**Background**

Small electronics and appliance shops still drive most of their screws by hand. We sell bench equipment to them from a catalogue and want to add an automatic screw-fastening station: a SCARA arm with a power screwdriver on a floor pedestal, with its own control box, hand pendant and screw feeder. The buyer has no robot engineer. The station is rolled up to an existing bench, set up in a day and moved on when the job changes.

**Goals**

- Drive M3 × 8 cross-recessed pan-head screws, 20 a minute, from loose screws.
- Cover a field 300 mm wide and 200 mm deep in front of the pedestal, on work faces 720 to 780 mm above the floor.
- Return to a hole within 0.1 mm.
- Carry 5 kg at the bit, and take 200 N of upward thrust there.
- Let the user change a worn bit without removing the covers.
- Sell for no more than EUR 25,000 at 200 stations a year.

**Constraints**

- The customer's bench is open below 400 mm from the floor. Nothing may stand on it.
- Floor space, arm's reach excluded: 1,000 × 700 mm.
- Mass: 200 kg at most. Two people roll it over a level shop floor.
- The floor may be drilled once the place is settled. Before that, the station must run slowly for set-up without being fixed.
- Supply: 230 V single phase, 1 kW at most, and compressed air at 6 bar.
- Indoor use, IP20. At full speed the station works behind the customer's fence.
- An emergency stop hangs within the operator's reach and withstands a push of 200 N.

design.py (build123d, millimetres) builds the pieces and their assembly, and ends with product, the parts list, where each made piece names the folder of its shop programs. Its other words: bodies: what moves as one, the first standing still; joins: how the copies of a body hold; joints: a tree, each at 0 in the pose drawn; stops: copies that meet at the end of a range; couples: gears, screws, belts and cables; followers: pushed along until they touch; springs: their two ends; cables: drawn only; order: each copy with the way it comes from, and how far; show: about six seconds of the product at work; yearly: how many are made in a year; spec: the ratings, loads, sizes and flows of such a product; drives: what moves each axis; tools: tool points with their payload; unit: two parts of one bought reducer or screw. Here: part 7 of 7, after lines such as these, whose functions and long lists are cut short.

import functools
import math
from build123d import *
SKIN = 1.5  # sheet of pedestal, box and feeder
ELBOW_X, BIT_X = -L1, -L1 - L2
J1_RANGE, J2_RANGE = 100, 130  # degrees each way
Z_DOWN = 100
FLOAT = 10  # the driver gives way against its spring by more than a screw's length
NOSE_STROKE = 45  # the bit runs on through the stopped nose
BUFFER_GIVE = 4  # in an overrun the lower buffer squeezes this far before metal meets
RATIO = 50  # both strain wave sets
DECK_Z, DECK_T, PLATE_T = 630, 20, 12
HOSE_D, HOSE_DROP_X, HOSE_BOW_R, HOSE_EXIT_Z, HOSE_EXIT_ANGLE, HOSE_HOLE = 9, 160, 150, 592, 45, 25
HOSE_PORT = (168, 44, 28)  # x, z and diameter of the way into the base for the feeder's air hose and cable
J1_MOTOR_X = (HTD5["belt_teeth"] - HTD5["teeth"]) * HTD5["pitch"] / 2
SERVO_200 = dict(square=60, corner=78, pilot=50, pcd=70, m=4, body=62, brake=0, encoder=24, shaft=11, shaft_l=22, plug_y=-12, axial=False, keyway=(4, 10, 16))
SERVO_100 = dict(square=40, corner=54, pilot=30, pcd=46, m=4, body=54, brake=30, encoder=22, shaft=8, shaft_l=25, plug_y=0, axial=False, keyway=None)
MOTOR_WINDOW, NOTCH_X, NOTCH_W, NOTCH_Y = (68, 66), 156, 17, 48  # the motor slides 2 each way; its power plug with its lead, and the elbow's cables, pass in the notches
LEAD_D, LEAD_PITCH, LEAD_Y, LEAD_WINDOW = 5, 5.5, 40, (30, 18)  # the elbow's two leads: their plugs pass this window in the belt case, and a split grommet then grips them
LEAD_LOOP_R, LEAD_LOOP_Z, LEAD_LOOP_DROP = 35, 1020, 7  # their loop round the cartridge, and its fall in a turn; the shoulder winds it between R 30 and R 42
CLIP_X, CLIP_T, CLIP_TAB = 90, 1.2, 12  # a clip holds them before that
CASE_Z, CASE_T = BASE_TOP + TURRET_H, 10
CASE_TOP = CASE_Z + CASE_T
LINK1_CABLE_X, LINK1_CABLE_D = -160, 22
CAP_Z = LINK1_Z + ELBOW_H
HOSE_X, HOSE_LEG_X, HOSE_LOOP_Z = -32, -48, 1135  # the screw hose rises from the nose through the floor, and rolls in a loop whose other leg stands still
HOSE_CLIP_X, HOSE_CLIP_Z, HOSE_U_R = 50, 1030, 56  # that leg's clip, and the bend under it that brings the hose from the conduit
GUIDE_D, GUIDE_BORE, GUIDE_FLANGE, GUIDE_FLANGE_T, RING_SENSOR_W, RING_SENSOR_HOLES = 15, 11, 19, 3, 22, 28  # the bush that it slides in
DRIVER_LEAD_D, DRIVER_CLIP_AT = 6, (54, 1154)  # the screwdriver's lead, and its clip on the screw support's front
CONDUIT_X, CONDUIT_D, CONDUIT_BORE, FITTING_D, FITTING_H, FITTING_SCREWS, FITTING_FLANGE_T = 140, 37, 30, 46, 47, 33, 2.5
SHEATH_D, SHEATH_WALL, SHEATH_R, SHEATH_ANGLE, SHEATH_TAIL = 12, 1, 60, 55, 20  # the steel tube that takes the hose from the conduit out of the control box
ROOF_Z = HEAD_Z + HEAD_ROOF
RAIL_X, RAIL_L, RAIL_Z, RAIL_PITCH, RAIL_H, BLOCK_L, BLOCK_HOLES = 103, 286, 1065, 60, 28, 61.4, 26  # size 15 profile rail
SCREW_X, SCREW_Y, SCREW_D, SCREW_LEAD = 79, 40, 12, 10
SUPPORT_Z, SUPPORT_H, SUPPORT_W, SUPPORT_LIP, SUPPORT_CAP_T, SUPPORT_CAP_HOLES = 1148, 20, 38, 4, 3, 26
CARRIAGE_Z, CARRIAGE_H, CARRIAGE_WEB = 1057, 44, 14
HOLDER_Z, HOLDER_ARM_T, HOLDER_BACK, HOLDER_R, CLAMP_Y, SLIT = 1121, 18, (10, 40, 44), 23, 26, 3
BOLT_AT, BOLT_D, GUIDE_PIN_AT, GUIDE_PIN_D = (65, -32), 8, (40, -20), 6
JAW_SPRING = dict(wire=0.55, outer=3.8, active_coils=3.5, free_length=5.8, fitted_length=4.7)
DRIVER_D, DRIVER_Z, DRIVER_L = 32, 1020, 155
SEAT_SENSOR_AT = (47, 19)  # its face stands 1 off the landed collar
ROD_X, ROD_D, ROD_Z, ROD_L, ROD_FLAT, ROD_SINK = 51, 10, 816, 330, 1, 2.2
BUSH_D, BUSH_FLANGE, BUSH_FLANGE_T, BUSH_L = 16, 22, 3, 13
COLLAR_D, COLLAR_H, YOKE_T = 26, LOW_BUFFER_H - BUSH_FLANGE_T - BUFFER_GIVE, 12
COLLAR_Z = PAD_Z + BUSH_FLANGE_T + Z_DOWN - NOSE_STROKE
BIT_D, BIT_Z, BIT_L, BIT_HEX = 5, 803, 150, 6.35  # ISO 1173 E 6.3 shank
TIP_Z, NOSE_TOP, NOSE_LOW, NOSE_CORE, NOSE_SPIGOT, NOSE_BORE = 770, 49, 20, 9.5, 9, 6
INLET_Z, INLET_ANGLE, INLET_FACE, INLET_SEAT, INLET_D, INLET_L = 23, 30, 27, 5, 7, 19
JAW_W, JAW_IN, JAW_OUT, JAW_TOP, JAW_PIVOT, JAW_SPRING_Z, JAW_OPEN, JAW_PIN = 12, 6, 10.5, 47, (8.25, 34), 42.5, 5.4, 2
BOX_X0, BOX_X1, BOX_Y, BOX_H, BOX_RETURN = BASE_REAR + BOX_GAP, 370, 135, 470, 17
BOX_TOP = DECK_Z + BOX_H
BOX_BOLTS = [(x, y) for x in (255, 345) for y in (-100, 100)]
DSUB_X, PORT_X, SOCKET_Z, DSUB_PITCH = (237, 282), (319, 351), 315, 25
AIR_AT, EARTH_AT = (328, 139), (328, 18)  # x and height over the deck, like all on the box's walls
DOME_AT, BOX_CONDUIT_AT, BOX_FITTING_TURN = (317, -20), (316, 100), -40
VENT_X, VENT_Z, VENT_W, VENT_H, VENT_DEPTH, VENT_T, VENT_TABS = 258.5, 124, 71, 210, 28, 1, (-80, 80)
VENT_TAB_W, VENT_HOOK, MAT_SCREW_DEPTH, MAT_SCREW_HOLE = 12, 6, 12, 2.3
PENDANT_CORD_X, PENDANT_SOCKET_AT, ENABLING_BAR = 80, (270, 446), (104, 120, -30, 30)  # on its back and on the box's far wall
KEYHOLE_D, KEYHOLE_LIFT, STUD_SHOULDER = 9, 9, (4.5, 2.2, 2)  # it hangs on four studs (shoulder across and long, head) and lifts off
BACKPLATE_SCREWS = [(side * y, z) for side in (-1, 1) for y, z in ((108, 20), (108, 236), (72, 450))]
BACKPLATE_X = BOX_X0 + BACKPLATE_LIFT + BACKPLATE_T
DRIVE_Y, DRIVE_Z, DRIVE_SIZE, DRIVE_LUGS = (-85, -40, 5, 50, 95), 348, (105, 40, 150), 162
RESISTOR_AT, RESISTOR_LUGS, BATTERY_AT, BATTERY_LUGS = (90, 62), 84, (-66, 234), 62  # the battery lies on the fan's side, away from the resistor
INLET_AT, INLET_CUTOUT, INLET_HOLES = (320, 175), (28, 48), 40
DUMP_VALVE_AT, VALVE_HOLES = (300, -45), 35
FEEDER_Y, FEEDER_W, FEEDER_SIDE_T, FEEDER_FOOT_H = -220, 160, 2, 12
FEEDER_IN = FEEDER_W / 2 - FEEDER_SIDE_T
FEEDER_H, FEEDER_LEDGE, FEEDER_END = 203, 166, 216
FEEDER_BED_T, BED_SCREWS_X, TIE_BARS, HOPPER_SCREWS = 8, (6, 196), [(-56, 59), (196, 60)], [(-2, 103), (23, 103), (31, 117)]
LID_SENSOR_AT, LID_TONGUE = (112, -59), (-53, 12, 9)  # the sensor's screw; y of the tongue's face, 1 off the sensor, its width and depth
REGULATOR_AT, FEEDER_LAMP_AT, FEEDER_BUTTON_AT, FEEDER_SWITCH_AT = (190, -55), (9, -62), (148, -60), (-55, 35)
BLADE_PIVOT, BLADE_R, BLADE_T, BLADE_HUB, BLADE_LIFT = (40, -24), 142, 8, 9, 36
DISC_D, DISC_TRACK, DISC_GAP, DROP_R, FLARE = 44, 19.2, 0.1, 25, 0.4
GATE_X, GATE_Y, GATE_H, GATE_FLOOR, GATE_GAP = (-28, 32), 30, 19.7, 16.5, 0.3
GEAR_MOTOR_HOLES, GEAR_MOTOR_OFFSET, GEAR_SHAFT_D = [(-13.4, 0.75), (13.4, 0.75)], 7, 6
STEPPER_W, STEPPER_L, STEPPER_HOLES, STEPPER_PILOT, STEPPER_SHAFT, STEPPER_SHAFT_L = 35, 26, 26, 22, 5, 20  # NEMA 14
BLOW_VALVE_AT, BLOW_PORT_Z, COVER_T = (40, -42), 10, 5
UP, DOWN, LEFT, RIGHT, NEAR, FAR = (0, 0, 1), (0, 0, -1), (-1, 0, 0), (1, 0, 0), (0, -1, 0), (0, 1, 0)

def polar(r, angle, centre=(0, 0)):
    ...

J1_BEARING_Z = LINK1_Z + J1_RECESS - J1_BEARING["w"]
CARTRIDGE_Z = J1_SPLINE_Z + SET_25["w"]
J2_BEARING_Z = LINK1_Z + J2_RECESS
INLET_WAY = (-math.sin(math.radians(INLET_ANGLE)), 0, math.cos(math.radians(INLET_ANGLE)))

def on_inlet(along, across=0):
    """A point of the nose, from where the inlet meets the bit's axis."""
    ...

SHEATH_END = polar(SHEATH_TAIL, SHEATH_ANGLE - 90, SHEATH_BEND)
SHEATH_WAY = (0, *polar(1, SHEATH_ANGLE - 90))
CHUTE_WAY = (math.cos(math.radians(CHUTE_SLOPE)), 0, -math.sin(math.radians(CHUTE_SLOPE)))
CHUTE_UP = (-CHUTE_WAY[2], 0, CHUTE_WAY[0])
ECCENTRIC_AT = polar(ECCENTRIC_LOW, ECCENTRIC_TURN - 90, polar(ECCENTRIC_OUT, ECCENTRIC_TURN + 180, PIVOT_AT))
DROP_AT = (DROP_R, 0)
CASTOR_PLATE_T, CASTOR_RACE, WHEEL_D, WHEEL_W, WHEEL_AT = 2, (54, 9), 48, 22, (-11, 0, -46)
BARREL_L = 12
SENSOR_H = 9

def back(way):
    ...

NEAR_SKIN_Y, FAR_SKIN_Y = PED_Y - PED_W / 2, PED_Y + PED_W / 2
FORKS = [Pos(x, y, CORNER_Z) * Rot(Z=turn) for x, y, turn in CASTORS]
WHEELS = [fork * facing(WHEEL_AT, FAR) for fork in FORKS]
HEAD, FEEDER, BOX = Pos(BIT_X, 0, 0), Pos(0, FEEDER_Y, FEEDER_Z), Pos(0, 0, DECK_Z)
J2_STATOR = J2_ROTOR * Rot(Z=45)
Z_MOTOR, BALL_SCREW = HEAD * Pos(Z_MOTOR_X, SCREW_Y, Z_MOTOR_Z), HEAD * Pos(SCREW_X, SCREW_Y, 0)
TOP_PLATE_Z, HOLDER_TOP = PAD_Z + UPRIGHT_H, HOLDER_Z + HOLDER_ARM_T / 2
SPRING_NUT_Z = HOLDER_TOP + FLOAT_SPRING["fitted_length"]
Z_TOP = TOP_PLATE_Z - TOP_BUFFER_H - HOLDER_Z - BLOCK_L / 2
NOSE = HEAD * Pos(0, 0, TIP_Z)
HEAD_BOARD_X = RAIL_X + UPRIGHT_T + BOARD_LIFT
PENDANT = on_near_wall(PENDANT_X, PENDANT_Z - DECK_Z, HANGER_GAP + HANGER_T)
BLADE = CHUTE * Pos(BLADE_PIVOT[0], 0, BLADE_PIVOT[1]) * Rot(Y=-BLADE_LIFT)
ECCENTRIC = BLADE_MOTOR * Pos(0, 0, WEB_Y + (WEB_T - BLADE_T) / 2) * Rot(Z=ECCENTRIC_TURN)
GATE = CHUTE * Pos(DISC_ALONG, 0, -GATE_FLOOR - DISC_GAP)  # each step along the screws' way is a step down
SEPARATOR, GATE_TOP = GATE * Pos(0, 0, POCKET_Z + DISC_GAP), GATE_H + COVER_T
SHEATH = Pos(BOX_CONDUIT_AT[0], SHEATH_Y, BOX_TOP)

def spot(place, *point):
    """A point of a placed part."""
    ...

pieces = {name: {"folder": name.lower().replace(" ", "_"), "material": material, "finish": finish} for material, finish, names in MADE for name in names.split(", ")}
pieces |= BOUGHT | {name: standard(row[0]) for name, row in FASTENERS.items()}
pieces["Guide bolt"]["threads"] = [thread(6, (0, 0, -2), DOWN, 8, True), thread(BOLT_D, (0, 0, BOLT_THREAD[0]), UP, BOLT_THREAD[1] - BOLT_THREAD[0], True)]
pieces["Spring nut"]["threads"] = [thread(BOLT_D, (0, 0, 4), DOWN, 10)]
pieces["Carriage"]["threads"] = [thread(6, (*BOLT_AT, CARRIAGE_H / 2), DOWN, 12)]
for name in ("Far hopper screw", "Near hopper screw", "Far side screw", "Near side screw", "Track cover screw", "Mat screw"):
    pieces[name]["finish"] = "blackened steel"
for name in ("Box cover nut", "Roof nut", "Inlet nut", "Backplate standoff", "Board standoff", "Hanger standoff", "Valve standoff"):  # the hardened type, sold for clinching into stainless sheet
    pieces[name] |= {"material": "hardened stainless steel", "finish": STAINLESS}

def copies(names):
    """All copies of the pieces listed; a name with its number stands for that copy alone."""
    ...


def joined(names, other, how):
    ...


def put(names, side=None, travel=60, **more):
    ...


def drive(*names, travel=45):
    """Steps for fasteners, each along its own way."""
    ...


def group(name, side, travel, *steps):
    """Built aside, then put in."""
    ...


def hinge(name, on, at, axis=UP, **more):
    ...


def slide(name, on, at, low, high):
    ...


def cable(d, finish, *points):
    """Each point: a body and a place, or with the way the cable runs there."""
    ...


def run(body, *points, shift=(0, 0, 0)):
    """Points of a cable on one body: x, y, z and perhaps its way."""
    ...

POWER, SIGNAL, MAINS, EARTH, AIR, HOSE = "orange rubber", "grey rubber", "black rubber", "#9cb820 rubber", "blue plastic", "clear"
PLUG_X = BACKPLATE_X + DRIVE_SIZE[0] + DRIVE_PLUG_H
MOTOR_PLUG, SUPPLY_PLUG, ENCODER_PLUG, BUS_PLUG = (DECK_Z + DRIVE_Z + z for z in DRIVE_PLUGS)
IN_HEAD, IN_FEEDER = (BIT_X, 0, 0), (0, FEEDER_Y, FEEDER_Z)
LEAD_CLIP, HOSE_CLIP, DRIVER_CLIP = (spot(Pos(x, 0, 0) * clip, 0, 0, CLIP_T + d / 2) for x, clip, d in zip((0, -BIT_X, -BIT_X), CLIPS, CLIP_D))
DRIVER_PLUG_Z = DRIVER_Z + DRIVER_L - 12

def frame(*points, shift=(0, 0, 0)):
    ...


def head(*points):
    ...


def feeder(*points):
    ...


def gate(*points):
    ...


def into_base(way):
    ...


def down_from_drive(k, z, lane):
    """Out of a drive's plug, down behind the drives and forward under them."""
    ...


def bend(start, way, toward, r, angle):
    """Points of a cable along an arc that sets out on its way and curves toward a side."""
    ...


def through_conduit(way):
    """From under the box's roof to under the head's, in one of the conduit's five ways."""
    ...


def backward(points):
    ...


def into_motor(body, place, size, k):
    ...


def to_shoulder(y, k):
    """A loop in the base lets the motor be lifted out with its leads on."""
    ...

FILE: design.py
def to_elbow(side):
    """Up the turret, beside the belt, down through the grommet, once and three quarters round the cartridge, and along the first link."""
    x, y = NOTCH_X - 1 + 3 * side, side * LEAD_PITCH / 2
    turns = [(*polar(LEAD_LOOP_R + y, -angle), LEAD_LOOP_Z - LEAD_LOOP_DROP * angle / 360, (*polar(1, -angle - 90), -0.04)) for angle in (*range(0, 451, 90), 520)]
    return [*frame((x, 42, 925, UP), (x, 42, 1046, UP), (x - 20, LEAD_Y + y, 1064, LEFT), (CLIP_X, LEAD_Y + side * LEAD_D / 2, LEAD_CLIP[2], LEFT), (18, LEAD_Y + y, 1072, LEFT),
                   (0, LEAD_Y + y, CASE_TOP + 2, DOWN), (0, LEAD_Y + y, CASE_Z - 1, DOWN), (*polar(LEAD_Y + y - 1, 60), LEAD_LOOP_Z + 2, (*polar(1, -25), -0.15)), *turns[:3]),
            *run("shoulder", *turns[3:], (-52, -y, 1008, (-1, 0, -0.2)), (-74, -y, 1003, (-1, 0, -0.25)), (-135, -y, 987, LEFT), (LINK1_CABLE_X, -y, 1008, UP), (LINK1_CABLE_X, -y - 2, 1028, UP))]


def to_feeder(x):
    return frame((x - 20, -25, 780), (x, -70, DECK_Z + HOSE_PORT[1], NEAR), (x, FEEDER_Y + FEEDER_IN - 4, DECK_Z + HOSE_PORT[1], NEAR))


def screw_hose():
    """From the escapement through the pedestal, up behind the box, through sheath and conduit, and round the head's two bends to the nose."""
    x, slant = HOSE_DROP_X, (0, *polar(1, HOSE_EXIT_ANGLE))
    bow = bend((x, FEEDER_Y, HOSE_EXIT_Z + 2), DOWN, FAR, HOSE_BOW_R, 90 + HOSE_EXIT_ANGLE)
    sheath = bend(spot(SHEATH, 0, 0, 0), DOWN, FAR, SHEATH_R, SHEATH_ANGLE)
    tail = bend(spot(SHEATH, 0, *SHEATH_END), SHEATH_WAY, (0, SHEATH_WAY[2], -SHEATH_WAY[1]), SHEATH_R, SHEATH_ANGLE)
    top_x, y, top_z, _ = tail[-1]
    low_z = HOSE_EXIT_Z + 90
    under = bend((*HOSE_CLIP[:2], HOSE_CLIP_Z - 12), DOWN, (1, 0.05, 0), HOSE_U_R, 180)
    span = Vector(HOSE_LEG_X - HOSE_CLIP[0], -HOSE_CLIP[1])
    loop = bend((*HOSE_CLIP[:2], HOSE_LOOP_Z), UP, span, span.length / 2, 180)
    return [*gate(*[(*DROP_AT, z, back(CHUTE_UP)) for z in (-4, INLET_SEAT - INLET_L)]), *feeder((x, 0, FEEDER_BED_T / 2, DOWN)),
            *frame(*bow, (x, FAR_SKIN_Y, HOSE_EXIT_Z, slant), (x, y, low_z, UP), ((x + top_x) / 2, y, (low_z + top_z) / 2, (4, 0, 3))), *backward(frame(*sheath[1:], *tail)), *through_conduit(4),
            *backward(head(*under)), *head((*HOSE_CLIP, UP)), *run("nose", *loop, shift=IN_HEAD), *head((HOSE_X, 0, 930, DOWN)), *run("nose", (HOSE_X, 0, 872, DOWN), shift=IN_HEAD),
            *[("nose", spot(NOSE, *on_inlet(INLET_FACE + along)), back(INLET_WAY)) for along in (INLET_L - INLET_SEAT, 4)]]


CONDUIT = [*frame((*BOX_CONDUIT_AT, BOX_TOP + 21, UP), (313, BOX_CONDUIT_AT[1], 1205, (-0.2, 0, 1)), (107, 70, 1463, (-1, -0.14, 0.5))), *run("shoulder", (-201, 28, 1480, (-1, -0.14, -0.35))),
           *head((CONDUIT_X + 2, 0, 1310, (-0.3, 0, -1)), (CONDUIT_X, 0, ROOF_Z + 21, DOWN))]
CABLES = [
    cable(CONDUIT_D, "#2b2b2c rubber", *CONDUIT),
    # Motors and encoders
    cable(6, POWER, *down_from_drive(1, MOTOR_PLUG, 0), *into_base(3), *to_shoulder(-20, 0)),
    cable(5, SIGNAL, *down_from_drive(1, ENCODER_PLUG, 9), *into_base(2), *to_shoulder(-5, 1)),
    cable(LEAD_D, POWER, *down_from_drive(2, MOTOR_PLUG, 0), *into_base(0), *to_elbow(1), *run("shoulder", (-172, -30, 1046)), *into_motor("shoulder", J2_STATOR, SERVO_200, 0)),
    cable(LEAD_D, SIGNAL, *down_from_drive(2, ENCODER_PLUG, 9), *into_base(1), *to_elbow(-1), *run("shoulder", (-171, -31, 1074)), *into_motor("shoulder", J2_STATOR, SERVO_200, 1)),
    cable(6, POWER, *frame((PLUG_X, DRIVE_Y[3], MOTOR_PLUG, RIGHT), (PLUG_X + 24, DRIVE_Y[3] + 14, MOTOR_PLUG + 30, UP), (PLUG_X + 20, 80, 1035, UP)), *through_conduit(0),
          *head((174, 18, 1192), (201, 36, 1165, DOWN)), *into_motor("elbow", Z_MOTOR, SERVO_100, 0)),
    cable(5, SIGNAL, *frame((PLUG_X, DRIVE_Y[3], ENCODER_PLUG, RIGHT), (PLUG_X + 18, DRIVE_Y[3] + 4, ENCODER_PLUG + 22, UP), (PLUG_X + 2, 66, 1064)), *through_conduit(2),
          *head((165, 10, 1170), (196, 30, 1100, DOWN)), *into_motor("elbow", Z_MOTOR, SERVO_100, 1)),
    cable(DRIVER_LEAD_D, MAINS, *frame((PLUG_X, DRIVE_Y[4], MOTOR_PLUG, RIGHT), (PLUG_X + 22, DRIVE_Y[4] - 2, MOTOR_PLUG + 30, UP), (PLUG_X + 14, 90, 1040, UP)), *through_conduit(1),
          *head((130, 26, 1203, (-0.4, 1, 0.1)), (100, 54, 1208, LEFT), (76, 54, 1207, LEFT), (*DRIVER_CLIP[:2], 1186, DOWN), (*DRIVER_CLIP, DOWN), (DRIVER_CLIP[0] - 4, DRIVER_CLIP[1], 1120, DOWN)),
          *run("float", (DRIVER_CLIP[0] / 2, 41, 1085, LEFT), (0, 40, 1112, UP), (0, 40, DRIVER_PLUG_Z - 18, UP), (0, DRIVER_D / 2 + 6, DRIVER_PLUG_Z, NEAR), shift=IN_HEAD)),  # a hanging loop takes up the stroke
    # Head sensors
    cable(4, SIGNAL, *frame((335, 118, 735, NEAR), (350, 104, 765, UP), (356, 72, 900, UP), (350, 36, 1030, UP), (326, 48, 1062), (305, 84, 1068, FAR)), *through_conduit(3),
          *head((146, -8, 1100, DOWN), (HEAD_BOARD_X + 8, -8, 1056, DOWN))),
    cable(3, MAINS, *head((SEAT_SENSOR_AT[0] + 5, 27, 924, RIGHT), (68, 14, 922.5), (71, -10, 922.5), (84, -27, 922.5), (100, -43, 923), (122, -50, 932), (127, -44, 950), (130, -30, 975), (HEAD_BOARD_X + 8, -16, 1014, UP))),
    cable(3, MAINS, *head((HOSE_X + RING_SENSOR_W / 2, -12, 916, RIGHT), (0, -36, 918), (36, -52, 925), (105, -52, 926), (132, -53, 934), (140, -40, 954), (HEAD_BOARD_X + 8, 0, 1014, UP))),
    # Mains
    cable(7, MAINS, *frame((INLET_AT[0], BOX_Y - 24, 812, NEAR), (342, 60, 800), (338, -40, 755), (285, -68, 726, LEFT), (262, -68, 749, UP))),
    cable(3, EARTH, *frame((INLET_AT[0], BOX_Y - 24, 792, NEAR), (352, 70, 740), (352, -80, 670), (EARTH_AT[0], 14 - BOX_Y, DECK_Z + EARTH_AT[1], NEAR))),
    cable(3, EARTH, *frame((EARTH_AT[0], 14 - BOX_Y, DECK_Z + EARTH_AT[1], FAR), (300, -106, 652, LEFT), (BACKPLATE_X + 2, BACKPLATE_SCREWS[0][0], DECK_Z + BACKPLATE_SCREWS[0][1], LEFT))),
    cable(3, EARTH, *frame((EARTH_AT[0], 14 - BOX_Y, DECK_Z + EARTH_AT[1], FAR), (336, -106, 656), (*BOX_BOLTS[2], DECK_Z + SKIN + 6, DOWN))),
    cable(5, MAINS, *frame((262, -68, 831, UP), (280, -45, 843, FAR), (280, 60, 843, FAR), (240, 91, 845), (236, 91, 824, DOWN))),
    cable(5, MAINS, *frame((240, 91, 756, DOWN), (262, 70, 738), (280, 10, 730, NEAR), (270, -25, 751, UP))),
    cable(5, MAINS, *frame((240, 80, 756, DOWN), (256, 50, 722), (256, -70, 715, NEAR), (BACKPLATE_X + 20.5, -95, 715, LEFT))),
    cable(5, MAINS, *frame((270, -25, 829, UP), (300, -52, 855), (346, -56, 900, UP), (346, -52, 945), (PLUG_X, DRIVE_Y[1] - 3, SUPPLY_PLUG, LEFT))),
    *[cable(4, MAINS, *frame((PLUG_X, a + 3, SUPPLY_PLUG + 6, RIGHT), (PLUG_X + 14, (a + b) / 2, SUPPLY_PLUG + 6, FAR), (PLUG_X, b - 3, SUPPLY_PLUG + 6, LEFT))) for a, b in zip(DRIVE_Y[1:], DRIVE_Y[2:])],
    cable(4, MAINS, *frame((PLUG_X, DRIVE_Y[1] + 4, MOTOR_PLUG - 9, RIGHT), (343, -20, 890, DOWN), (340, 50, 760), (275, RESISTOR_AT[0], 700), (BACKPLATE_X + 15.5, RESISTOR_AT[0], 700, LEFT))),
    cable(3, MAINS, *frame((BACKPLATE_X + 15.5, RESISTOR_AT[0], 680, RIGHT), (272, 66, 690), (292, 0, 722), (286, -14, 751, UP))),
    # 24 V, bus and safety circuit
    cable(4, MAINS, *frame((BACKPLATE_X + 20.5, -95, 670, RIGHT), (262, -70, 680, FAR), (262, 20, 700), (250, 38, 762, UP))),
    cable(4, MAINS, *frame((250, 30, 818, UP), (300, 25, 842), (335, -70, 870), (346, -92, 940, UP), (PLUG_X, DRIVE_Y[0], SUPPLY_PLUG, LEFT))),
    cable(4, MAINS, *frame((250, 48, 762, DOWN), (275, 85, 722), (285, 118, 735, FAR))),
    cable(3, MAINS, *frame((244, 28, 762, DOWN), (255, 20, 742), (268, 14, 745, UP))),
    cable(3, MAINS, *frame((290, 11, 835, UP), (288, -2, 848, NEAR), (284, -14, 829, DOWN))),
    cable(3, MAINS, *frame((300, 11, 745, DOWN), (335, -15, 700), (347, -45, 660, DOWN))),
    cable(4, SIGNAL, *frame((278, 11, 835, UP), (296, -8, 858), (338, -30, 880), (350, -30, 1000, UP), (PLUG_X, DRIVE_Y[1] + 3, BUS_PLUG - 9, LEFT))),  # safe torque off, and on from drive to drive
    *[cable(4, SIGNAL, *frame((PLUG_X, a + 3, BUS_PLUG - 6, RIGHT), (PLUG_X + 16, (a + b) / 2, BUS_PLUG - 6, FAR), (PLUG_X, b - 3, BUS_PLUG - 6, LEFT))) for a, b in zip(DRIVE_Y[1:], DRIVE_Y[2:])],
    cable(3, MAINS, *frame((258, -14, 829, UP), (262, 14, 846), (300, 44, 862), (340, 44, 896), (PLUG_X, DRIVE_Y[3] - 4, MOTOR_PLUG - 9, LEFT))),  # the slide brake's 24 V
    cable(4, MAINS, *frame((284, 11, 745, DOWN), (286, 60, 716), (291, 118, 735, FAR))),  # 24 V switched
    cable(3, MAINS, *frame((BACKPLATE_X + 20.5, BATTERY_AT[0], DECK_Z + BATTERY_AT[1], RIGHT), (320, -64, 872), (352, -60, 920, UP), (350, -54, 975), (PLUG_X, DRIVE_Y[1] - 4, ENCODER_PLUG - 9, LEFT))),  # the battery, and on
    *[cable(3, MAINS, *frame((PLUG_X, a + 3, ENCODER_PLUG - 6, RIGHT), (PLUG_X + 13, (a + b) / 2, ENCODER_PLUG - 6, FAR), (PLUG_X, b - 3, ENCODER_PLUG - 6, LEFT))) for a, b in zip(DRIVE_Y[1:3], DRIVE_Y[2:4])],
    *[cable(4, SIGNAL, *frame((PLUG_X, a + 3, BUS_PLUG, RIGHT), (PLUG_X + 13, (a + b) / 2, BUS_PLUG, FAR), (PLUG_X, b - 3, BUS_PLUG, LEFT))) for a, b in zip(DRIVE_Y, DRIVE_Y[1:])],
    cable(4, SIGNAL, *frame((PLUG_X, DRIVE_Y[0], MOTOR_PLUG, RIGHT), (360, -80, 890, DOWN), (360, 60, 730), (322, 118, 735, FAR))),
    cable(12, MAINS, *frame((*spot(PENDANT, PENDANT_CORD_X, 0, -14), FAR), (386, 110, 1030, FAR), (356, 200, 985), (340, 202, 780, DOWN), (290, 202, 730, LEFT), (242, 202, 780, UP),
                            (256, 198, 1020), (PENDANT_SOCKET_AT[0], BOX_Y + 8, DECK_Z + PENDANT_SOCKET_AT[1], NEAR))),  # the pendant's spiral cord hangs behind the box
    cable(4, SIGNAL, *frame((PENDANT_SOCKET_AT[0], BOX_Y - BARREL_L, DECK_Z + PENDANT_SOCKET_AT[1], NEAR), (274, 70, 1072, NEAR), (312, 20, 1064), (356, -16, 1040, NEAR), (350, -74, 1012), (PLUG_X, DRIVE_Y[0], ENCODER_PLUG, LEFT))),
    cable(3, MAINS, *frame((PENDANT_SOCKET_AT[0], BOX_Y - BARREL_L, DECK_Z + PENDANT_SOCKET_AT[1] - 4, NEAR), (274, 112, 1066), (280, 124, 1030, DOWN), (284, 124, 890, DOWN), (304, 60, 852), (300, 11, 835, DOWN))),
    cable(3, MAINS, *frame((*DOME_AT, BOX_TOP - BARREL_L, DOWN), (345, 20, 1072), (360, 108, 1030, DOWN), (360, 108, 760), (345, 118, 715, FAR))),
    cable(3, MAINS, *frame((VENT_X + 30, -125, 765, RIGHT), (310, -90, 720), (290, 60, 690), (275, 118, 680, FAR))),

    cable(3, MAINS, *frame((PORT_X[0], BARREL_L - BOX_Y, DECK_Z + SOCKET_Z, FAR), (316, -112, 905, DOWN), (320, -24, 846), (306, 11, 835, DOWN))),
    *[cable(3, SIGNAL, *frame((x, y - BOX_Y, DECK_Z + SOCKET_Z, FAR), ((x + 700) / 3, -111, 915 - 5 * k), (345, -98, 905 - 4 * k), (PLUG_X, DRIVE_Y[0] - 4, MOTOR_PLUG - 9 + 6 * k, LEFT)))
      for k, (x, y) in enumerate([(x, 8) for x in DSUB_X] + [(PORT_X[1], BARREL_L)])],
    # Feeder
    cable(6, MAINS, *frame((305, 118, 735, NEAR), (305, 70, 770, UP), (292, 30, 850)), *into_base(5), *to_feeder(178), *feeder((205, 40, 30), (195, -40, 18), (165, -60, 14, NEAR))),
    cable(3, MAINS, *feeder((111, -60, 14, FAR), (112, 0, 13, FAR), (106, 48, 26), (ECCENTRIC_AT[0] + 17, 62, ECCENTRIC_AT[1] - GEAR_MOTOR_OFFSET, LEFT))),
    cable(4, MAINS, *feeder((143, -60, 14, FAR), (145, -42, 34, UP)), *gate((0, -STEPPER_W / 2, 6 - STEPPER_L, FAR))),
    cable(3, MAINS, *feeder((127, -60, 14, FAR), (116, -44, 18), (BLOW_VALVE_AT[0] + 60, BLOW_VALVE_AT[1], 20, LEFT))),
    cable(3, MAINS, *feeder((151, -60, 14, FAR), (152, -46, 60, UP), (153, -40, 100)), *gate((-DISC_TRACK, -16, GATE_TOP + 6, FAR))),
    cable(3, MAINS, *feeder((175, -60, 14, FAR), (176, -46, 60, UP), (186, -38, 96)), *gate((22, 0, GATE_TOP + 10), (6, DISC_TRACK, GATE_TOP + 6, back(CHUTE_WAY)))),
    cable(3, MAINS, *feeder((119, -60, 14, FAR), (108, -52, 60, UP), (90, -62, 180), (40, -62, 193, LEFT), (FEEDER_LAMP_AT[0] + 8, FEEDER_LAMP_AT[1], 193, LEFT))),
    cable(3, MAINS, *feeder((135, -60, 14, FAR), (137, -48, 60, UP), (*FEEDER_BUTTON_AT, FEEDER_H - BARREL_L, UP))),
    cable(3, MAINS, *feeder((103, -60, 14, FAR), (104, -55, 40, UP), (103, -58, 85, UP), (106, -69, 135, UP), (LID_SENSOR_AT[0], LID_SENSOR_AT[1] - 10, FEEDER_H - SKIN - SENSOR_H, UP))),
    cable(3, MAINS, *feeder((159, -60, 14, FAR), (180, -50, 30), (FEEDER_END - BARREL_L, *FEEDER_SWITCH_AT, RIGHT))),
    # Air and screws
    cable(6, AIR, *frame((AIR_AT[0], BARREL_L - BOX_Y, DECK_Z + AIR_AT[1], FAR), (AIR_AT[0] - 4, -98, 735, DOWN), (304, -92, 672, DOWN), (DUMP_VALVE_AT[0], -56, 647, FAR))),
    cable(6, AIR, *frame((DUMP_VALVE_AT[0], -34, 647, FAR), (318, 10, 690), (334, -6, 800, UP), (305, -4, 848)), *into_base(4), *to_feeder(165),
          *feeder((200, 45, 40), (207, 10, 45), (207, -25, 76), (196, -52, 100), (*REGULATOR_AT, FEEDER_LEDGE - 45, UP))),
    cable(6, AIR, *feeder((REGULATOR_AT[0] - 7.5, REGULATOR_AT[1], 130, LEFT), (120, -66, 90), (44, -73, 42, DOWN), (BLOW_VALVE_AT[0], BLOW_VALVE_AT[1] - 11, 17, FAR))),
    cable(6, AIR, *feeder((BLOW_VALVE_AT[0], BLOW_VALVE_AT[1] + 11, 17, FAR), (62, -15, 22, RIGHT), (100, -15, 22, RIGHT), (124, 15, 26, FAR), (140, 58, 56), (168, 68, 74)),
          *gate((DROP_R, GATE_Y + 8, BLOW_PORT_Z, NEAR))),
    cable(HOSE_D, HOSE, *screw_hose()),
]

PEDESTAL_STEPS = [
    put("Sill tube-1"), put("Cross tube-1, Cross tube-2", UP), put("Sill tube-2", FAR), put("Post tube", UP),
    *[put(plate, UP) for plate in copies("Ballast plate")], put("Deck tube", UP), put("Cross tube-3, Cross tube-4", UP),
    put("Toe plate, Heel plate", DOWN), put("Castor pad", DOWN), put("Deck", UP), put("Rear skin", RIGHT),
    *group("front", LEFT, 400, put("Front skin"), *drive("Front plate nut")),
    *group("far", FAR, 60, put("Far skin"), *drive("Service cover nut")), put("Near skin", NEAR),
    # The weldment is coated here.
    put("Castor plate, Castor fork, Castor wheel", DOWN), *drive("Castor screw", travel=80), *drive("Foot washer", "Foot nut"), put("Foot pad, Foot stem", DOWN),
    put("Grommet", LEFT), put("Skin grommet", FAR), put("Port sleeve-2", UP), put("Front plate", LEFT), *drive("Front plate screw"), put("Service cover", FAR), *drive("Service cover screw", "Base dowel"),
]
LINK_ONE_STEPS = [
    put("Link one"), put("Shoulder bearing outer ring, Shoulder bearing inner ring", DOWN), *drive("Outer ring screw"),
    put("Elbow bearing outer ring, Elbow bearing inner ring", DOWN),
    *group("retainer", DOWN, 40, put("Elbow retainer"), put("Elbow seal", DOWN)), *drive("Retainer screw"), *group("elbow hub", DOWN, 60, put("Elbow hub"), put("Elbow dowel", DOWN)),
    put("Clamp disc", UP), put("Elbow flexspline", UP), put("Elbow cup washer", UP), *drive("Elbow cup screw", travel=60), put("Elbow circular spline", UP),
    *group("adapter", UP, 40, put("Elbow adapter"), *drive("Elbow O-ring")), *drive("Elbow spline screw"),
    *group("elbow motor", UP, 40, put("Elbow motor stator, Elbow motor rotor"), put("Wave spacer", DOWN), put("Wave key-2", RIGHT), put("Elbow wave generator", DOWN),
           *drive("Elbow wave washer", "Elbow wave screw")), *drive("Elbow motor screw", travel=100),
    *drive("Catch screw"), put("Elbow bumper", DOWN), put("Link cover", DOWN), *drive("Link cover screw"), put("Elbow cap", UP, 120), *drive("Elbow cap screw", travel=120),
]
SHOULDER_STEPS = [
    put("Shoulder flexspline", UP, 100), put("Shoulder cup washer", UP, 100), *drive("Shoulder cup screw", travel=100), put("Shoulder circular spline", UP, 80),
    *group("input", UP, 80, put("Cartridge"), put("Input bearing outer ring-1, Input bearing inner ring-1", DOWN), put("Input shaft", DOWN, 110), put("Input seal", DOWN),
           put("Bearing spacer", UP, 80), put("Input bearing outer ring-2, Input bearing inner ring-2", UP), *drive("Shoulder O-ring"),
           put("Wave key-1", path=[[6, 0, 0], [0, 0, -30]]), put("Shoulder wave generator", DOWN), *drive("Shoulder wave washer", "Shoulder wave screw")),
    *drive("Shoulder spline screw", travel=80), *drive("Turret dowel"), put("Turret", UP), *drive("Turret screw", "Case dowel"),
    *group("case", UP, 100, put("Belt case"), put("Stop block", DOWN), *drive("Stop block screw"), put("Bumper", DOWN)), *drive("Case screw"),
    put("Pulley spacer", UP), put("Pulley key-1", RIGHT, 20), put("Input pulley-1", UP),
    *drive("Input pulley set screw", "Input pulley washer", "Input pulley screw"),
    # The motor's leads are plugged on at the bench and go down ahead of it.
    *group("shoulder motor", UP, 120, put("Motor plate"), put("Shoulder motor stator, Shoulder motor rotor", DOWN), *drive("Shoulder motor screw", travel=120),
           put("Pulley key-2", FAR, 20), put("Shoulder pulley-1", UP), *drive("Motor pulley set screw"),
           put("Shoulder belt", in_place="wound")),  # looped loosely round the motor's pulley, it comes down over the input pulley's open end
    *group("tensioner", LEFT, 20, put("Tension block"), *drive("Tension nut", "Tension screw")), *drive("Tension block screw"),
    *drive("Motor plate washer", "Motor plate screw"), put("Lead grommet", UP), put("Cable clip", UP), *drive("Cable clip screw"),
    put("Belt lid", UP), *drive("Belt lid screw", travel=60),
]
HEAD_STEPS = [
    put("Link two"), *drive("Stud spacer", "Stop stud"), put("Rod bush-1", UP), put("Lower buffer", UP),
    put("Seat sensor", UP), *drive("Seat sensor screw", "Upright dowel"), put("Upright", UP), *drive("Upright bolt"),
    put("Rail", UP, 310), *drive("Rail screw"),
    *group("rod", UP, 120, put("Guide rod"), put("Rod collar", DOWN, 200), *drive("Collar set screw"), put("Nose spring", UP, 170)),
    *group("carriage", UP, 200, put("Carriage"), put("Rail block-1", RIGHT), *drive("Carriage screw"), put("Guide bolt", UP)),
    *group("holder", UP, 140, put("Driver holder"), put("Rail block-2", RIGHT), *drive("Holder screw"), put("Rod bush-2", UP)),
    *group("yoke", UP, 80, put("Rod yoke"), *drive("Guide pin", "Guide pin set screw", travel=80)), *drive("Yoke set screw"),
    put("Float spring", UP), put("Spring nut", UP), *drive("Spring lock nut"),
    # The foot bearing goes onto the screw at the bench, and down through the carriage's bore into its greased seat.
    *group("screw", UP, 330, put("Ball screw, Ball nut"), put("Foot bearing outer ring, Foot bearing inner ring", DOWN), put("Foot bearing circlip", DOWN)),
    *drive("Ball nut screw", travel=140), put("Screw support", UP), *drive("Support bolt"),
    put("Thrust bearing outer ring-1, Thrust bearing inner ring-1", UP), put("Thrust bearing outer ring-2, Thrust bearing inner ring-2", UP),
    put("Support cap", UP), *drive("Support cap screw", "Bearing nut"), put("Screw pulley-1", UP), *drive("Screw pulley set screw", travel=12),
    *group("slide motor", UP, 130, put("Slide motor plate"), put("Slide motor stator, Slide motor rotor", DOWN), *drive("Slide motor screw", travel=120),
           put("Slide pulley-1", UP), *drive("Slide pulley set screw"), put("Slide belt", in_place="wound")),  # like the shoulder's, it comes down with its motor
    *drive("Slide plate washer", "Slide plate screw"), *group("hose arm", NEAR, 40, put("Hose arm"), *drive("Hose arm nut")), *drive("Hose arm screw"),
    put("Hose clip", NEAR), put("Driver clip", LEFT), *drive("Hose clip screw", "Driver clip screw"),
    put("Screwdriver, Screwdriver chuck", UP, 240), *drive("Driver clamp screw"),
    *group("top", UP, 40, put("Top plate"), put("Upper buffer", DOWN)), *drive("Top plate screw", "Head board post"), put("Head board", RIGHT), *drive("Head board screw"),
    *group("floor", DOWN, 330, put("Head floor"), *drive("Stay nut"), put("Ring sensor", UP), *drive("Ring sensor screw"), put("Hose guide", DOWN)), *drive("Head floor screw"),
    put("Near shell", NEAR, 90), put("Far shell", FAR, 90), *drive("Shell screw", "Shell tab screw"), put("Head plug", UP),
    put("Conduit fitting-1", UP), *drive("Head fitting screw"), put("Conduit insert-1", UP),
    put("Bit", DOWN, 160),
    *group("nose", DOWN, 60, put("Nose"), put("Hose stub-1", INLET_WAY), put("Jaw spring-1", FAR), put("Jaw spring-2", NEAR), put("Jaw-1", FAR), put("Jaw-2", NEAR), put("Jaw pin", LEFT),
           put("Nose bracket", UP), *drive("Nose clamp screw")),
    *drive("Bracket screw"),
]
BOX_STEPS = [
    *group("box", UP, 60, put("Box shell"), *drive("Backplate standoff", "Board standoff", "Hanger standoff", "Box cover nut", "Inlet nut"), put("Hose sheath", back(SHEATH_WAY), 100),
           *group("box floor", DOWN, 30, put("Box floor"), *drive("Valve standoff")), *group("box roof", UP, 30, put("Box roof"), *drive("Roof nut"))),
    *drive("Box bolt"),
    # The walls are fitted out while the box is empty.
    put("Fan", FAR), *drive("Fan screw"), put("Serial socket, Round socket, Air bulkhead", NEAR), put("Air elbow", NEAR), put("Pendant socket", FAR),
    *drive("Jack post", "Jack post nut", "Socket nut", "Pendant socket nut", "Earth washer", "Earth screw", "Earth lock washer", "Earth nut", "Earth lug nut"),
    *group("vent", None, None, put("Vent cover"), put("Corner catch", RIGHT), put("Filter mat", FAR), *drive("Mat screw")), put("@vent", path=[[1 - VENT_HOOK, 0, 0], [0, -40, 0]]),
    put("Latch base, Latch lever", path=[[-2, 0, 0], [0, -30, 0]]), *drive("Latch screw"),
    put("Beacon, Conduit fitting-2", UP), *drive("Beacon nut", "Box fitting screw"), put("Conduit insert-2", UP),
    put("Pendant hanger", UP, 120), *drive("Hanger screw", "Hanger wall screw"),
    *group("backplate", RIGHT, 160, put("Backplate"), put("DIN rail", RIGHT), *drive("DIN rail screw"),
           *[put(name, FAR, 170) for name in ("Circuit breaker", "Contactor", "Safety relay", "Terminal row")],
           put("Servo drive, Screwdriver controller, Motion controller, Mains filter, Power supply, Braking resistor, Encoder battery", RIGHT), *drive("Gear screw", travel=130)),
    *drive("Backplate screw", travel=160), put("Port sleeve-1", RIGHT, 160), put("Air valve-1", UP, 20), *drive("Dump valve screw"),
    put("IO board", NEAR, 30), *drive("IO board screw"), put("Mains inlet", FAR), *drive("Inlet screw"), put("Box cover", RIGHT), *drive("Box cover screw"),
    *group("pendant", None, None, put("Pendant, Pendant screen, Stop button"), *drive("Pendant screw")), put("@pendant", path=[[0, 0, KEYHOLE_LIFT], [0, -60, 0]]),
]
FEEDER_STEPS = [
    put("Feeder bed"), put("Bed grommet", UP), put("Feeder foot", DOWN), *drive("Feeder foot screw"),
    *group("web", UP, 40, put("Feeder web"), put("Gear motor, Gear motor shaft", FAR), *drive("Blade motor screw"), put("Eccentric", NEAR), *drive("Eccentric set screw"),
           *group("blade", NEAR, 40, put("Lifting blade"), put("Pivot bush", FAR)), *drive("Pivot screw"),
           put("Feed rail", NEAR), *drive("Feed rail screw"), put("Retaining plate", CHUTE_UP), *drive("Retaining plate screw"),
           *group("escapement", FAR, 70, put("Escapement"), put("Hose stub-2", back(CHUTE_UP)), put("Blow fitting", FAR), put("Stepper motor, Stepper motor shaft", back(CHUTE_UP)),
                  *drive("Disc motor screw"), put("Separating disc", CHUTE_UP), *drive("Disc set screw", travel=70),
                  put("Escapement cover", CHUTE_UP), *drive("Escapement screw"), put("Light sensor", CHUTE_UP), *drive("Light sensor washer", "Light sensor screw")),
           *drive("Tongue screw")),
    *drive("Web bolt"), put("Air valve-2", UP), put("Terminal strip", UP), *drive("Blow valve screw", "Strip screw"),
    *group("feeder case", None, None, put("Feeder far side"), put("Feeder hood", NEAR), *group("end", NEAR, 60, put("Feeder end"), *drive("Track cover nut")), put("Feeder grommet", FAR),
           *group("hopper", NEAR, 170, put("Hopper"), put("Brush", CHUTE_UP, 80), *drive("Brush screw")), *drive("Far hopper screw"),
           put("Feeder lamp, Feeder button, Air regulator", UP), put("Feeder switch", RIGHT),
           put("Feeder top nut-1, Feeder top nut-2", path=[[0, 0, -BARREL_L - 2], [0, -60, 0]]), put("Feeder top nut-3", DOWN, 45), *drive("Feeder switch nut"),
           put("Lid sensor", DOWN, 40), *drive("Lid sensor screw", "Lid sensor nut")),
    put("@feeder case", path=[[0, 0, 25], [-14, 0, 0], [0, 0, 190]]),
    put("Tie bar", NEAR, 170), *drive("Far side screw"), put("Feeder near side", NEAR), *drive("Near side screw", "Near hopper screw"), *group("lid", UP, 60, put("Feeder lid"), put("Lid grip", UP), *drive("Lid grip screw")),
    put("Track cover", path=[[0, 0, 40], [0, -130, 0]]), *drive("Track cover screw"),
]
JAWS = [("far jaw", 1), ("near jaw", -1)]

product = {
    "name": "SCARA screw-fastening station",
    "yearly": 200,
    "pieces": pieces,
    "bodies": {
        "frame": ["Deck-1"],
        "shoulder": copies("Link one, Link cover, Link cover screw, Catch screw, Elbow bumper, Shoulder bearing outer ring, Outer ring screw, Shoulder circular spline, Cartridge, Input bearing outer ring, Input seal, Shoulder O-ring, "
                           "Shoulder spline screw, Elbow bearing outer ring, Elbow retainer, Elbow seal, Retainer screw, Elbow circular spline, Elbow adapter, "
                           "Elbow O-ring, Elbow spline screw, Elbow motor stator, Elbow motor screw, Elbow cap, Elbow cap screw"),
        "input shaft": copies("Input shaft, Shoulder wave generator, Wave key-1, Shoulder wave washer, Shoulder wave screw, Input bearing inner ring, Bearing spacer, Pulley spacer, "
                              "Pulley key-1, Input pulley-1, Input pulley set screw, Input pulley washer, Input pulley screw"),
        "shoulder rotor": copies("Shoulder motor rotor, Pulley key-2, Shoulder pulley-1, Motor pulley set screw"),
        "elbow": copies("Link two, Elbow hub, Elbow bearing inner ring, Clamp disc, Elbow flexspline, Elbow cup washer, Elbow cup screw, Elbow dowel, Elbow flange screw, Stop stud, Stud spacer, "
                        "Upright, Upright dowel, Upright bolt, Rail, Rail screw, Foot bearing outer ring, Screw support, Support bolt, Thrust bearing outer ring, Support cap, "
                        "Support cap screw, Slide belt, Slide motor plate, Slide motor stator, Slide motor screw, Slide plate washer, Slide plate screw, Lower buffer, Upper buffer, "
                        "Top plate, Top plate screw, Rod bush-1, Head board, Head board post, Head board screw, Seat sensor, Seat sensor screw, Ring sensor, Ring sensor screw, Hose guide, "
                        "Hose arm, Hose arm nut, Hose arm screw, Hose clip, Driver clip, Hose clip screw, Driver clip screw, Head plug, "
                        "Head floor, Stay nut, Head floor screw, Near shell, Far shell, Shell screw, Shell tab screw, Conduit fitting-1, Conduit insert-1, Head fitting screw"),
        "elbow rotor": copies("Elbow motor rotor, Wave spacer, Wave key-2, Elbow wave generator, Elbow wave washer, Elbow wave screw"),
        "ball screw": copies("Ball screw, Foot bearing inner ring, Foot bearing circlip, Thrust bearing inner ring, Bearing nut, Screw pulley-1, Screw pulley set screw"),
        "slide rotor": copies("Slide motor rotor, Slide pulley-1, Slide pulley set screw"),
        "slide": copies("Carriage, Rail block-1, Carriage screw, Ball nut, Ball nut screw, Guide bolt, Spring nut, Spring lock nut, Float spring"),
        "float": copies("Driver holder, Rail block-2, Holder screw, Rod bush-2, Screwdriver, Driver clamp screw"),
        "spindle": copies("Screwdriver chuck, Bit"),
        "nose": copies("Guide rod, Rod collar, Collar set screw, Nose spring, Rod yoke, Yoke set screw, Guide pin, Guide pin set screw, Nose bracket, Bracket screw, Nose, Nose clamp screw, Jaw pin, "
                       "Jaw spring-1, Jaw spring-2, Hose stub-1"),
        "far jaw": ["Jaw-1"],
        "near jaw": ["Jaw-2"],
        "blade": copies("Lifting blade, Pivot bush"),
        "eccentric": copies("Eccentric, Eccentric set screw, Gear motor shaft"),
        "disc": copies("Separating disc, Disc set screw, Stepper motor shaft"),
        **{f"{part} {k}": [f"Castor {part}-{k}"] for part in ("fork", "wheel") for k in range(1, 5)},
    },
    "joins": [
        *[[f"{kind} tube-{k // 2 + 1}", f"Post tube-{post}", "weld"] for kind in ("Sill", "Deck") for k, post in enumerate((1, 3, 2, 4))],
        *[[f"Cross tube-{k}", f"{kind} tube-{side}", "weld"] for kind, pair in (("Sill", (1, 2)), ("Deck", (3, 4))) for k in pair for side in (1, 2)],
        *joined("Sill tube", "Toe plate", "weld"), *joined("Sill tube", "Heel plate", "weld"), *joined("Deck tube", "Deck", "weld"),
        *joined("Cross tube-1, Cross tube-2", "Ballast plate-1", "weld"), *joined("Ballast plate-2", "Ballast plate-1", "weld"),
        *joined("Castor pad-1, Castor pad-2", "Toe plate", "weld"), *joined("Castor pad-3, Castor pad-4", "Heel plate", "weld"),
        *joined("Near skin, Far skin, Front skin, Rear skin", "Deck", "weld"), *joined("Near skin, Far skin, Front skin", "Toe plate", "weld"),
        *joined("Near skin, Far skin, Rear skin", "Heel plate", "weld"), *joined("Near skin, Far skin", "Front skin", "weld"), *joined("Near skin, Far skin", "Rear skin", "weld"),
        *joined("Box floor, Box roof, Hose sheath", "Box shell", "weld"), *joined("Corner catch", "Vent cover", "weld"), *joined("Feeder hood, Feeder end", "Feeder far side", "weld"),
        *joined("Feeder end", "Feeder hood", "weld"), *joined("Track cover nut", "Feeder end", "press"), *joined("Hose arm nut", "Hose arm", "press"),
        *joined("Front plate nut", "Front skin", "press"), *joined("Service cover nut", "Far skin", "press"), *joined("Stay nut", "Head floor", "press"),
        *joined("Backplate standoff, Board standoff, Hanger standoff, Box cover nut, Inlet nut", "Box shell", "press"), *joined("Roof nut", "Box roof", "press"), *joined("Valve standoff", "Box floor", "press"),
        *joined("Base dowel", "Deck", "press"), *joined("Shoulder ring, Post dowel, Turret dowel", "Base", "press"), *joined("Case dowel", "Turret", "press"),
        *joined("Elbow seal", "Elbow retainer", "press"), *joined("Elbow dowel", "Elbow hub", "press"),
        *joined("Input seal, Input bearing outer ring", "Cartridge", "press"), *joined("Upright dowel, Rod bush-1", "Link two", "press"),
        *joined("Foot bearing inner ring", "Ball screw", "press"), *joined("Foot bearing circlip", "Ball screw", "snap"), *joined("Rod bush-2", "Driver holder", "press"),
        *joined("Jaw pin", "Nose", "press"), *joined("Hose guide", "Ring sensor", "press"), *joined("Pivot bush", "Lifting blade", "press"),
        *joined("Hose stub-1", "Nose", "glue"), *joined("Hose stub-2", "Escapement", "glue"),  # retaining compound
        *joined("Port sleeve-1", "Backplate", "press"), *joined("Port sleeve-2", "Deck", "press"), *[[f"Conduit insert-{k}", f"Conduit fitting-{k}", "press"] for k in (1, 2)],
        *joined("Screwdriver", "Driver holder", "clamp"), *joined("Nose", "Nose bracket", "clamp"), *joined("Bit", "Screwdriver chuck", "snap"),
        *joined("Circuit breaker, Contactor, Safety relay, Terminal row", "DIN rail", "clamp"),
        *joined("Grommet", "Front skin", "snap"), *joined("Feeder grommet", "Feeder far side", "snap"),
        *joined("Skin grommet", "Far skin", "snap"), *joined("Bed grommet", "Feeder bed", "snap"), *joined("Lead grommet", "Belt case", "snap"), *joined("Head plug", "Near shell", "snap"), *joined("Head plug", "Far shell", "snap"),
        *joined("Bumper", "Stop block", "glue"), *joined("Elbow bumper", "Link one", "glue"),
        *joined("Pendant screw", "Pendant hanger", "rests"), *joined("Feeder foot", "Deck", "rests"), *joined("Feeder lid", "Feeder hood", "rests"),
    ],
    "joints": [
        hinge("shoulder", "frame", (0, 0, J1_BEARING_Z), range=[-J1_RANGE, J1_RANGE]),
        hinge("input shaft", "frame", (0, 0, CARTRIDGE_Z)),
        hinge("shoulder rotor", "frame", (J1_MOTOR_X, 0, CASE_TOP)),
        hinge("elbow", "shoulder", (ELBOW_X, 0, J2_BEARING_Z), range=[-J2_RANGE, J2_RANGE]),  # the controller's keep-out zone, x over -100 and y from -320 to 220, holds the head off feeder, box, hose and pendant
        hinge("elbow rotor", "shoulder", (ELBOW_X, 0, CAP_Z)),
        slide("slide", "elbow", (BIT_X + RAIL_X, 0, CARRIAGE_Z), -Z_DOWN, Z_TOP),
        hinge("ball screw", "elbow", spot(BALL_SCREW, 0, 0, SUPPORT_Z)),
        hinge("slide rotor", "elbow", spot(Z_MOTOR, 0, 0, 0)),
        slide("float", "slide", (BIT_X + RAIL_X, 0, HOLDER_Z), 0, FLOAT),
        hinge("spindle", "float", (BIT_X, 0, DRIVER_Z)),
        slide("nose", "float", (BIT_X + ROD_X, 0, HOLDER_Z), 0, NOSE_STROKE + BUFFER_GIVE),
        *[hinge(name, "nose", spot(NOSE, 0, side * JAW_PIVOT[0], JAW_PIVOT[1]), (side, 0, 0), range=[0, JAW_OPEN]) for name, side in JAWS],
        hinge("blade", "frame", spot(BLADE, 0, 0, 0), FAR, range=[0, BLADE_LIFT]),
        hinge("eccentric", "frame", spot(ECCENTRIC, 0, 0, 0), FAR),
        hinge("disc", "frame", spot(SEPARATOR, 0, 0, 0), CHUTE_UP),
        *[hinge(f"fork {k + 1}", "frame", spot(fork, 0, 0, -CASTOR_RACE[1])) for k, fork in enumerate(FORKS)],
        *[hinge(f"wheel {k + 1}", f"fork {k + 1}", spot(wheel, 0, 0, 0), wheel.z_axis.direction) for k, wheel in enumerate(WHEELS)],
    ],
    "couples": [
        {"follows": "input shaft", "drive": "shoulder", "ratio": RATIO + 1, "between": ["Shoulder wave generator-1", "Shoulder circular spline-1"], "unit": True},
        {"follows": "shoulder rotor", "drive": "input shaft", "between": ["Shoulder pulley-1", "Input pulley-1"], "belt": "Shoulder belt-1"},
        {"follows": "elbow rotor", "drive": "elbow", "ratio": -RATIO, "between": ["Elbow wave generator-1", "Elbow flexspline-1"], "unit": True},
        {"follows": "ball screw", "drive": "slide", "ratio": -360 / SCREW_LEAD, "between": ["Ball screw-1", "Ball nut-1"], "unit": True},
        {"follows": "slide rotor", "drive": "ball screw", "between": ["Slide pulley-1", "Screw pulley-1"], "belt": "Slide belt-1"},
    ],
    "followers": [
        {"joint": "nose", "between": ["Rod collar-1", "Rod bush-1"], "toward": -1},  # on higher work the jaws land first, and the work holds the nose back
        {"joint": "blade", "between": ["Lifting blade-1", "Eccentric-1"], "toward": -1},
        *[{"joint": name, "between": [f"Jaw-{k + 1}", "Bit-1"], "toward": -1} for k, (name, _) in enumerate(JAWS)],
    ],
    "stops": [
        {"joint": "slide", "at": -Z_DOWN, "between": ["Carriage-1", "Lower buffer-1"]},
        {"joint": "slide", "at": round(Z_TOP, 2), "between": ["Rail block-2", "Upper buffer-1"]},
        {"joint": "float", "at": 0, "between": ["Driver holder-1", "Guide bolt-1"]},
        {"joint": "float", "at": FLOAT, "between": ["Driver holder-1", "Spring nut-1"]},
        {"joint": "nose", "at": 0, "between": ["Rod yoke-1", "Rod bush-2"]},
        {"joint": "nose", "at": NOSE_STROKE + BUFFER_GIVE, "between": ["Rod collar-1", "Carriage-1"]},
        *[{"joint": name, "at": at, "between": [f"Jaw-{k + 1}", "Nose-1"]} for k, (name, _) in enumerate(JAWS) for at in (0, JAW_OPEN)],
    ],
    "springs": [
        {"copy": "Float spring-1", "from": ["float", spot(HEAD, *BOLT_AT, HOLDER_TOP)], "to": ["slide", spot(HEAD, *BOLT_AT, SPRING_NUT_Z)]},
        {"copy": "Nose spring-1", "from": ["nose", spot(HEAD, ROD_X, 0, COLLAR_Z + COLLAR_H)], "to": ["float", spot(HEAD, ROD_X, 0, HOLDER_TOP - BUSH_L)]},
        *[{"copy": f"Jaw spring-{k + 1}", "from": ["nose", spot(NOSE, 0, side * NOSE_CORE / 2, JAW_SPRING_Z)],
           "to": [name, spot(NOSE, 0, side * (NOSE_CORE / 2 + JAW_SPRING["fitted_length"]), JAW_SPRING_Z)]} for k, (name, side) in enumerate(JAWS)],
    ],
    "drives": [
        {"joint": "shoulder", "by": ["Shoulder motor stator-1", "Shoulder motor rotor-1"], "rated": 39, "peak": 98, "speed": 350},
        {"joint": "elbow", "by": ["Elbow motor stator-1", "Elbow motor rotor-1"], "rated": 24, "peak": 56, "speed": 360},
        {"joint": "slide", "by": ["Slide motor stator-1", "Slide motor rotor-1"], "rated": 180, "peak": 500, "speed": 400, "brake": True},
        {"joint": "spindle", "by": ["Screwdriver-1", "Screwdriver chuck-1"], "rated": 1, "peak": 5, "speed": 9000},
        {"joint": "eccentric", "by": ["Gear motor-1", "Gear motor shaft-1"], "rated": 1, "peak": 2, "speed": 120},
        {"joint": "disc", "by": ["Stepper motor-1", "Stepper motor shaft-1"], "rated": 0.1, "peak": 0.14, "speed": 360},
    ],
    "tools": [{"on": "Bit-1", "at": [BIT_X, 0, BIT_Z], "payload_kg": 5}],
    "cables": CABLES,
    "order": [
        *PEDESTAL_STEPS,
        *group("arm", UP, 60, put("Base"), put("Shoulder ring", UP), *drive("Post dowel"), put("Shoulder post", UP), *group("first link", UP, 60, *LINK_ONE_STEPS),
               *drive("Inner ring screw"), *SHOULDER_STEPS, *group("second link", DOWN, 40, *HEAD_STEPS), *drive("Elbow flange screw")),
        *drive("Base washer", "Base bolt"), *BOX_STEPS, *group("feeder", UP, 60, *FEEDER_STEPS),
    ],
    "show": [
        {"move": {"shoulder": 45, "elbow": -85, "slide": 30, "eccentric": 60, "disc": 45}, "seconds": 1},
        {"move": {"slide": -95, "spindle": -720, "eccentric": 110}, "seconds": 0.8},
        {"move": {"slide": 30, "eccentric": 140, "disc": 90}, "seconds": 0.5},
        {"move": {"shoulder": -60, "elbow": 100, "eccentric": 220, "disc": 135}, "seconds": 1.4},
        {"move": {"slide": -95, "spindle": -1440, "eccentric": 270}, "seconds": 0.8},
        {"move": {"slide": 0, "eccentric": 300, "disc": 180}, "seconds": 0.5},
        {"move": {"shoulder": 0, "elbow": 0, "eccentric": 360}, "seconds": 1},
    ],
    "spec": {
        "grams": 171000,
        "volts": 230, "watts": 1000, "ip": 20,
        "loads": [{"on": "Bit-1", "newtons": 200, "way": UP}, {"on": "Stop button-1", "newtons": 200, "way": DOWN}],
        "flows": [{"of": "air", "bar": 0.3, "in": spot(GATE, DROP_R, GATE_Y + 3, BLOW_PORT_Z), "out": spot(GATE, *DROP_AT, INLET_SEAT + 2 - INLET_L), "bore": 2.4}],
    },
}
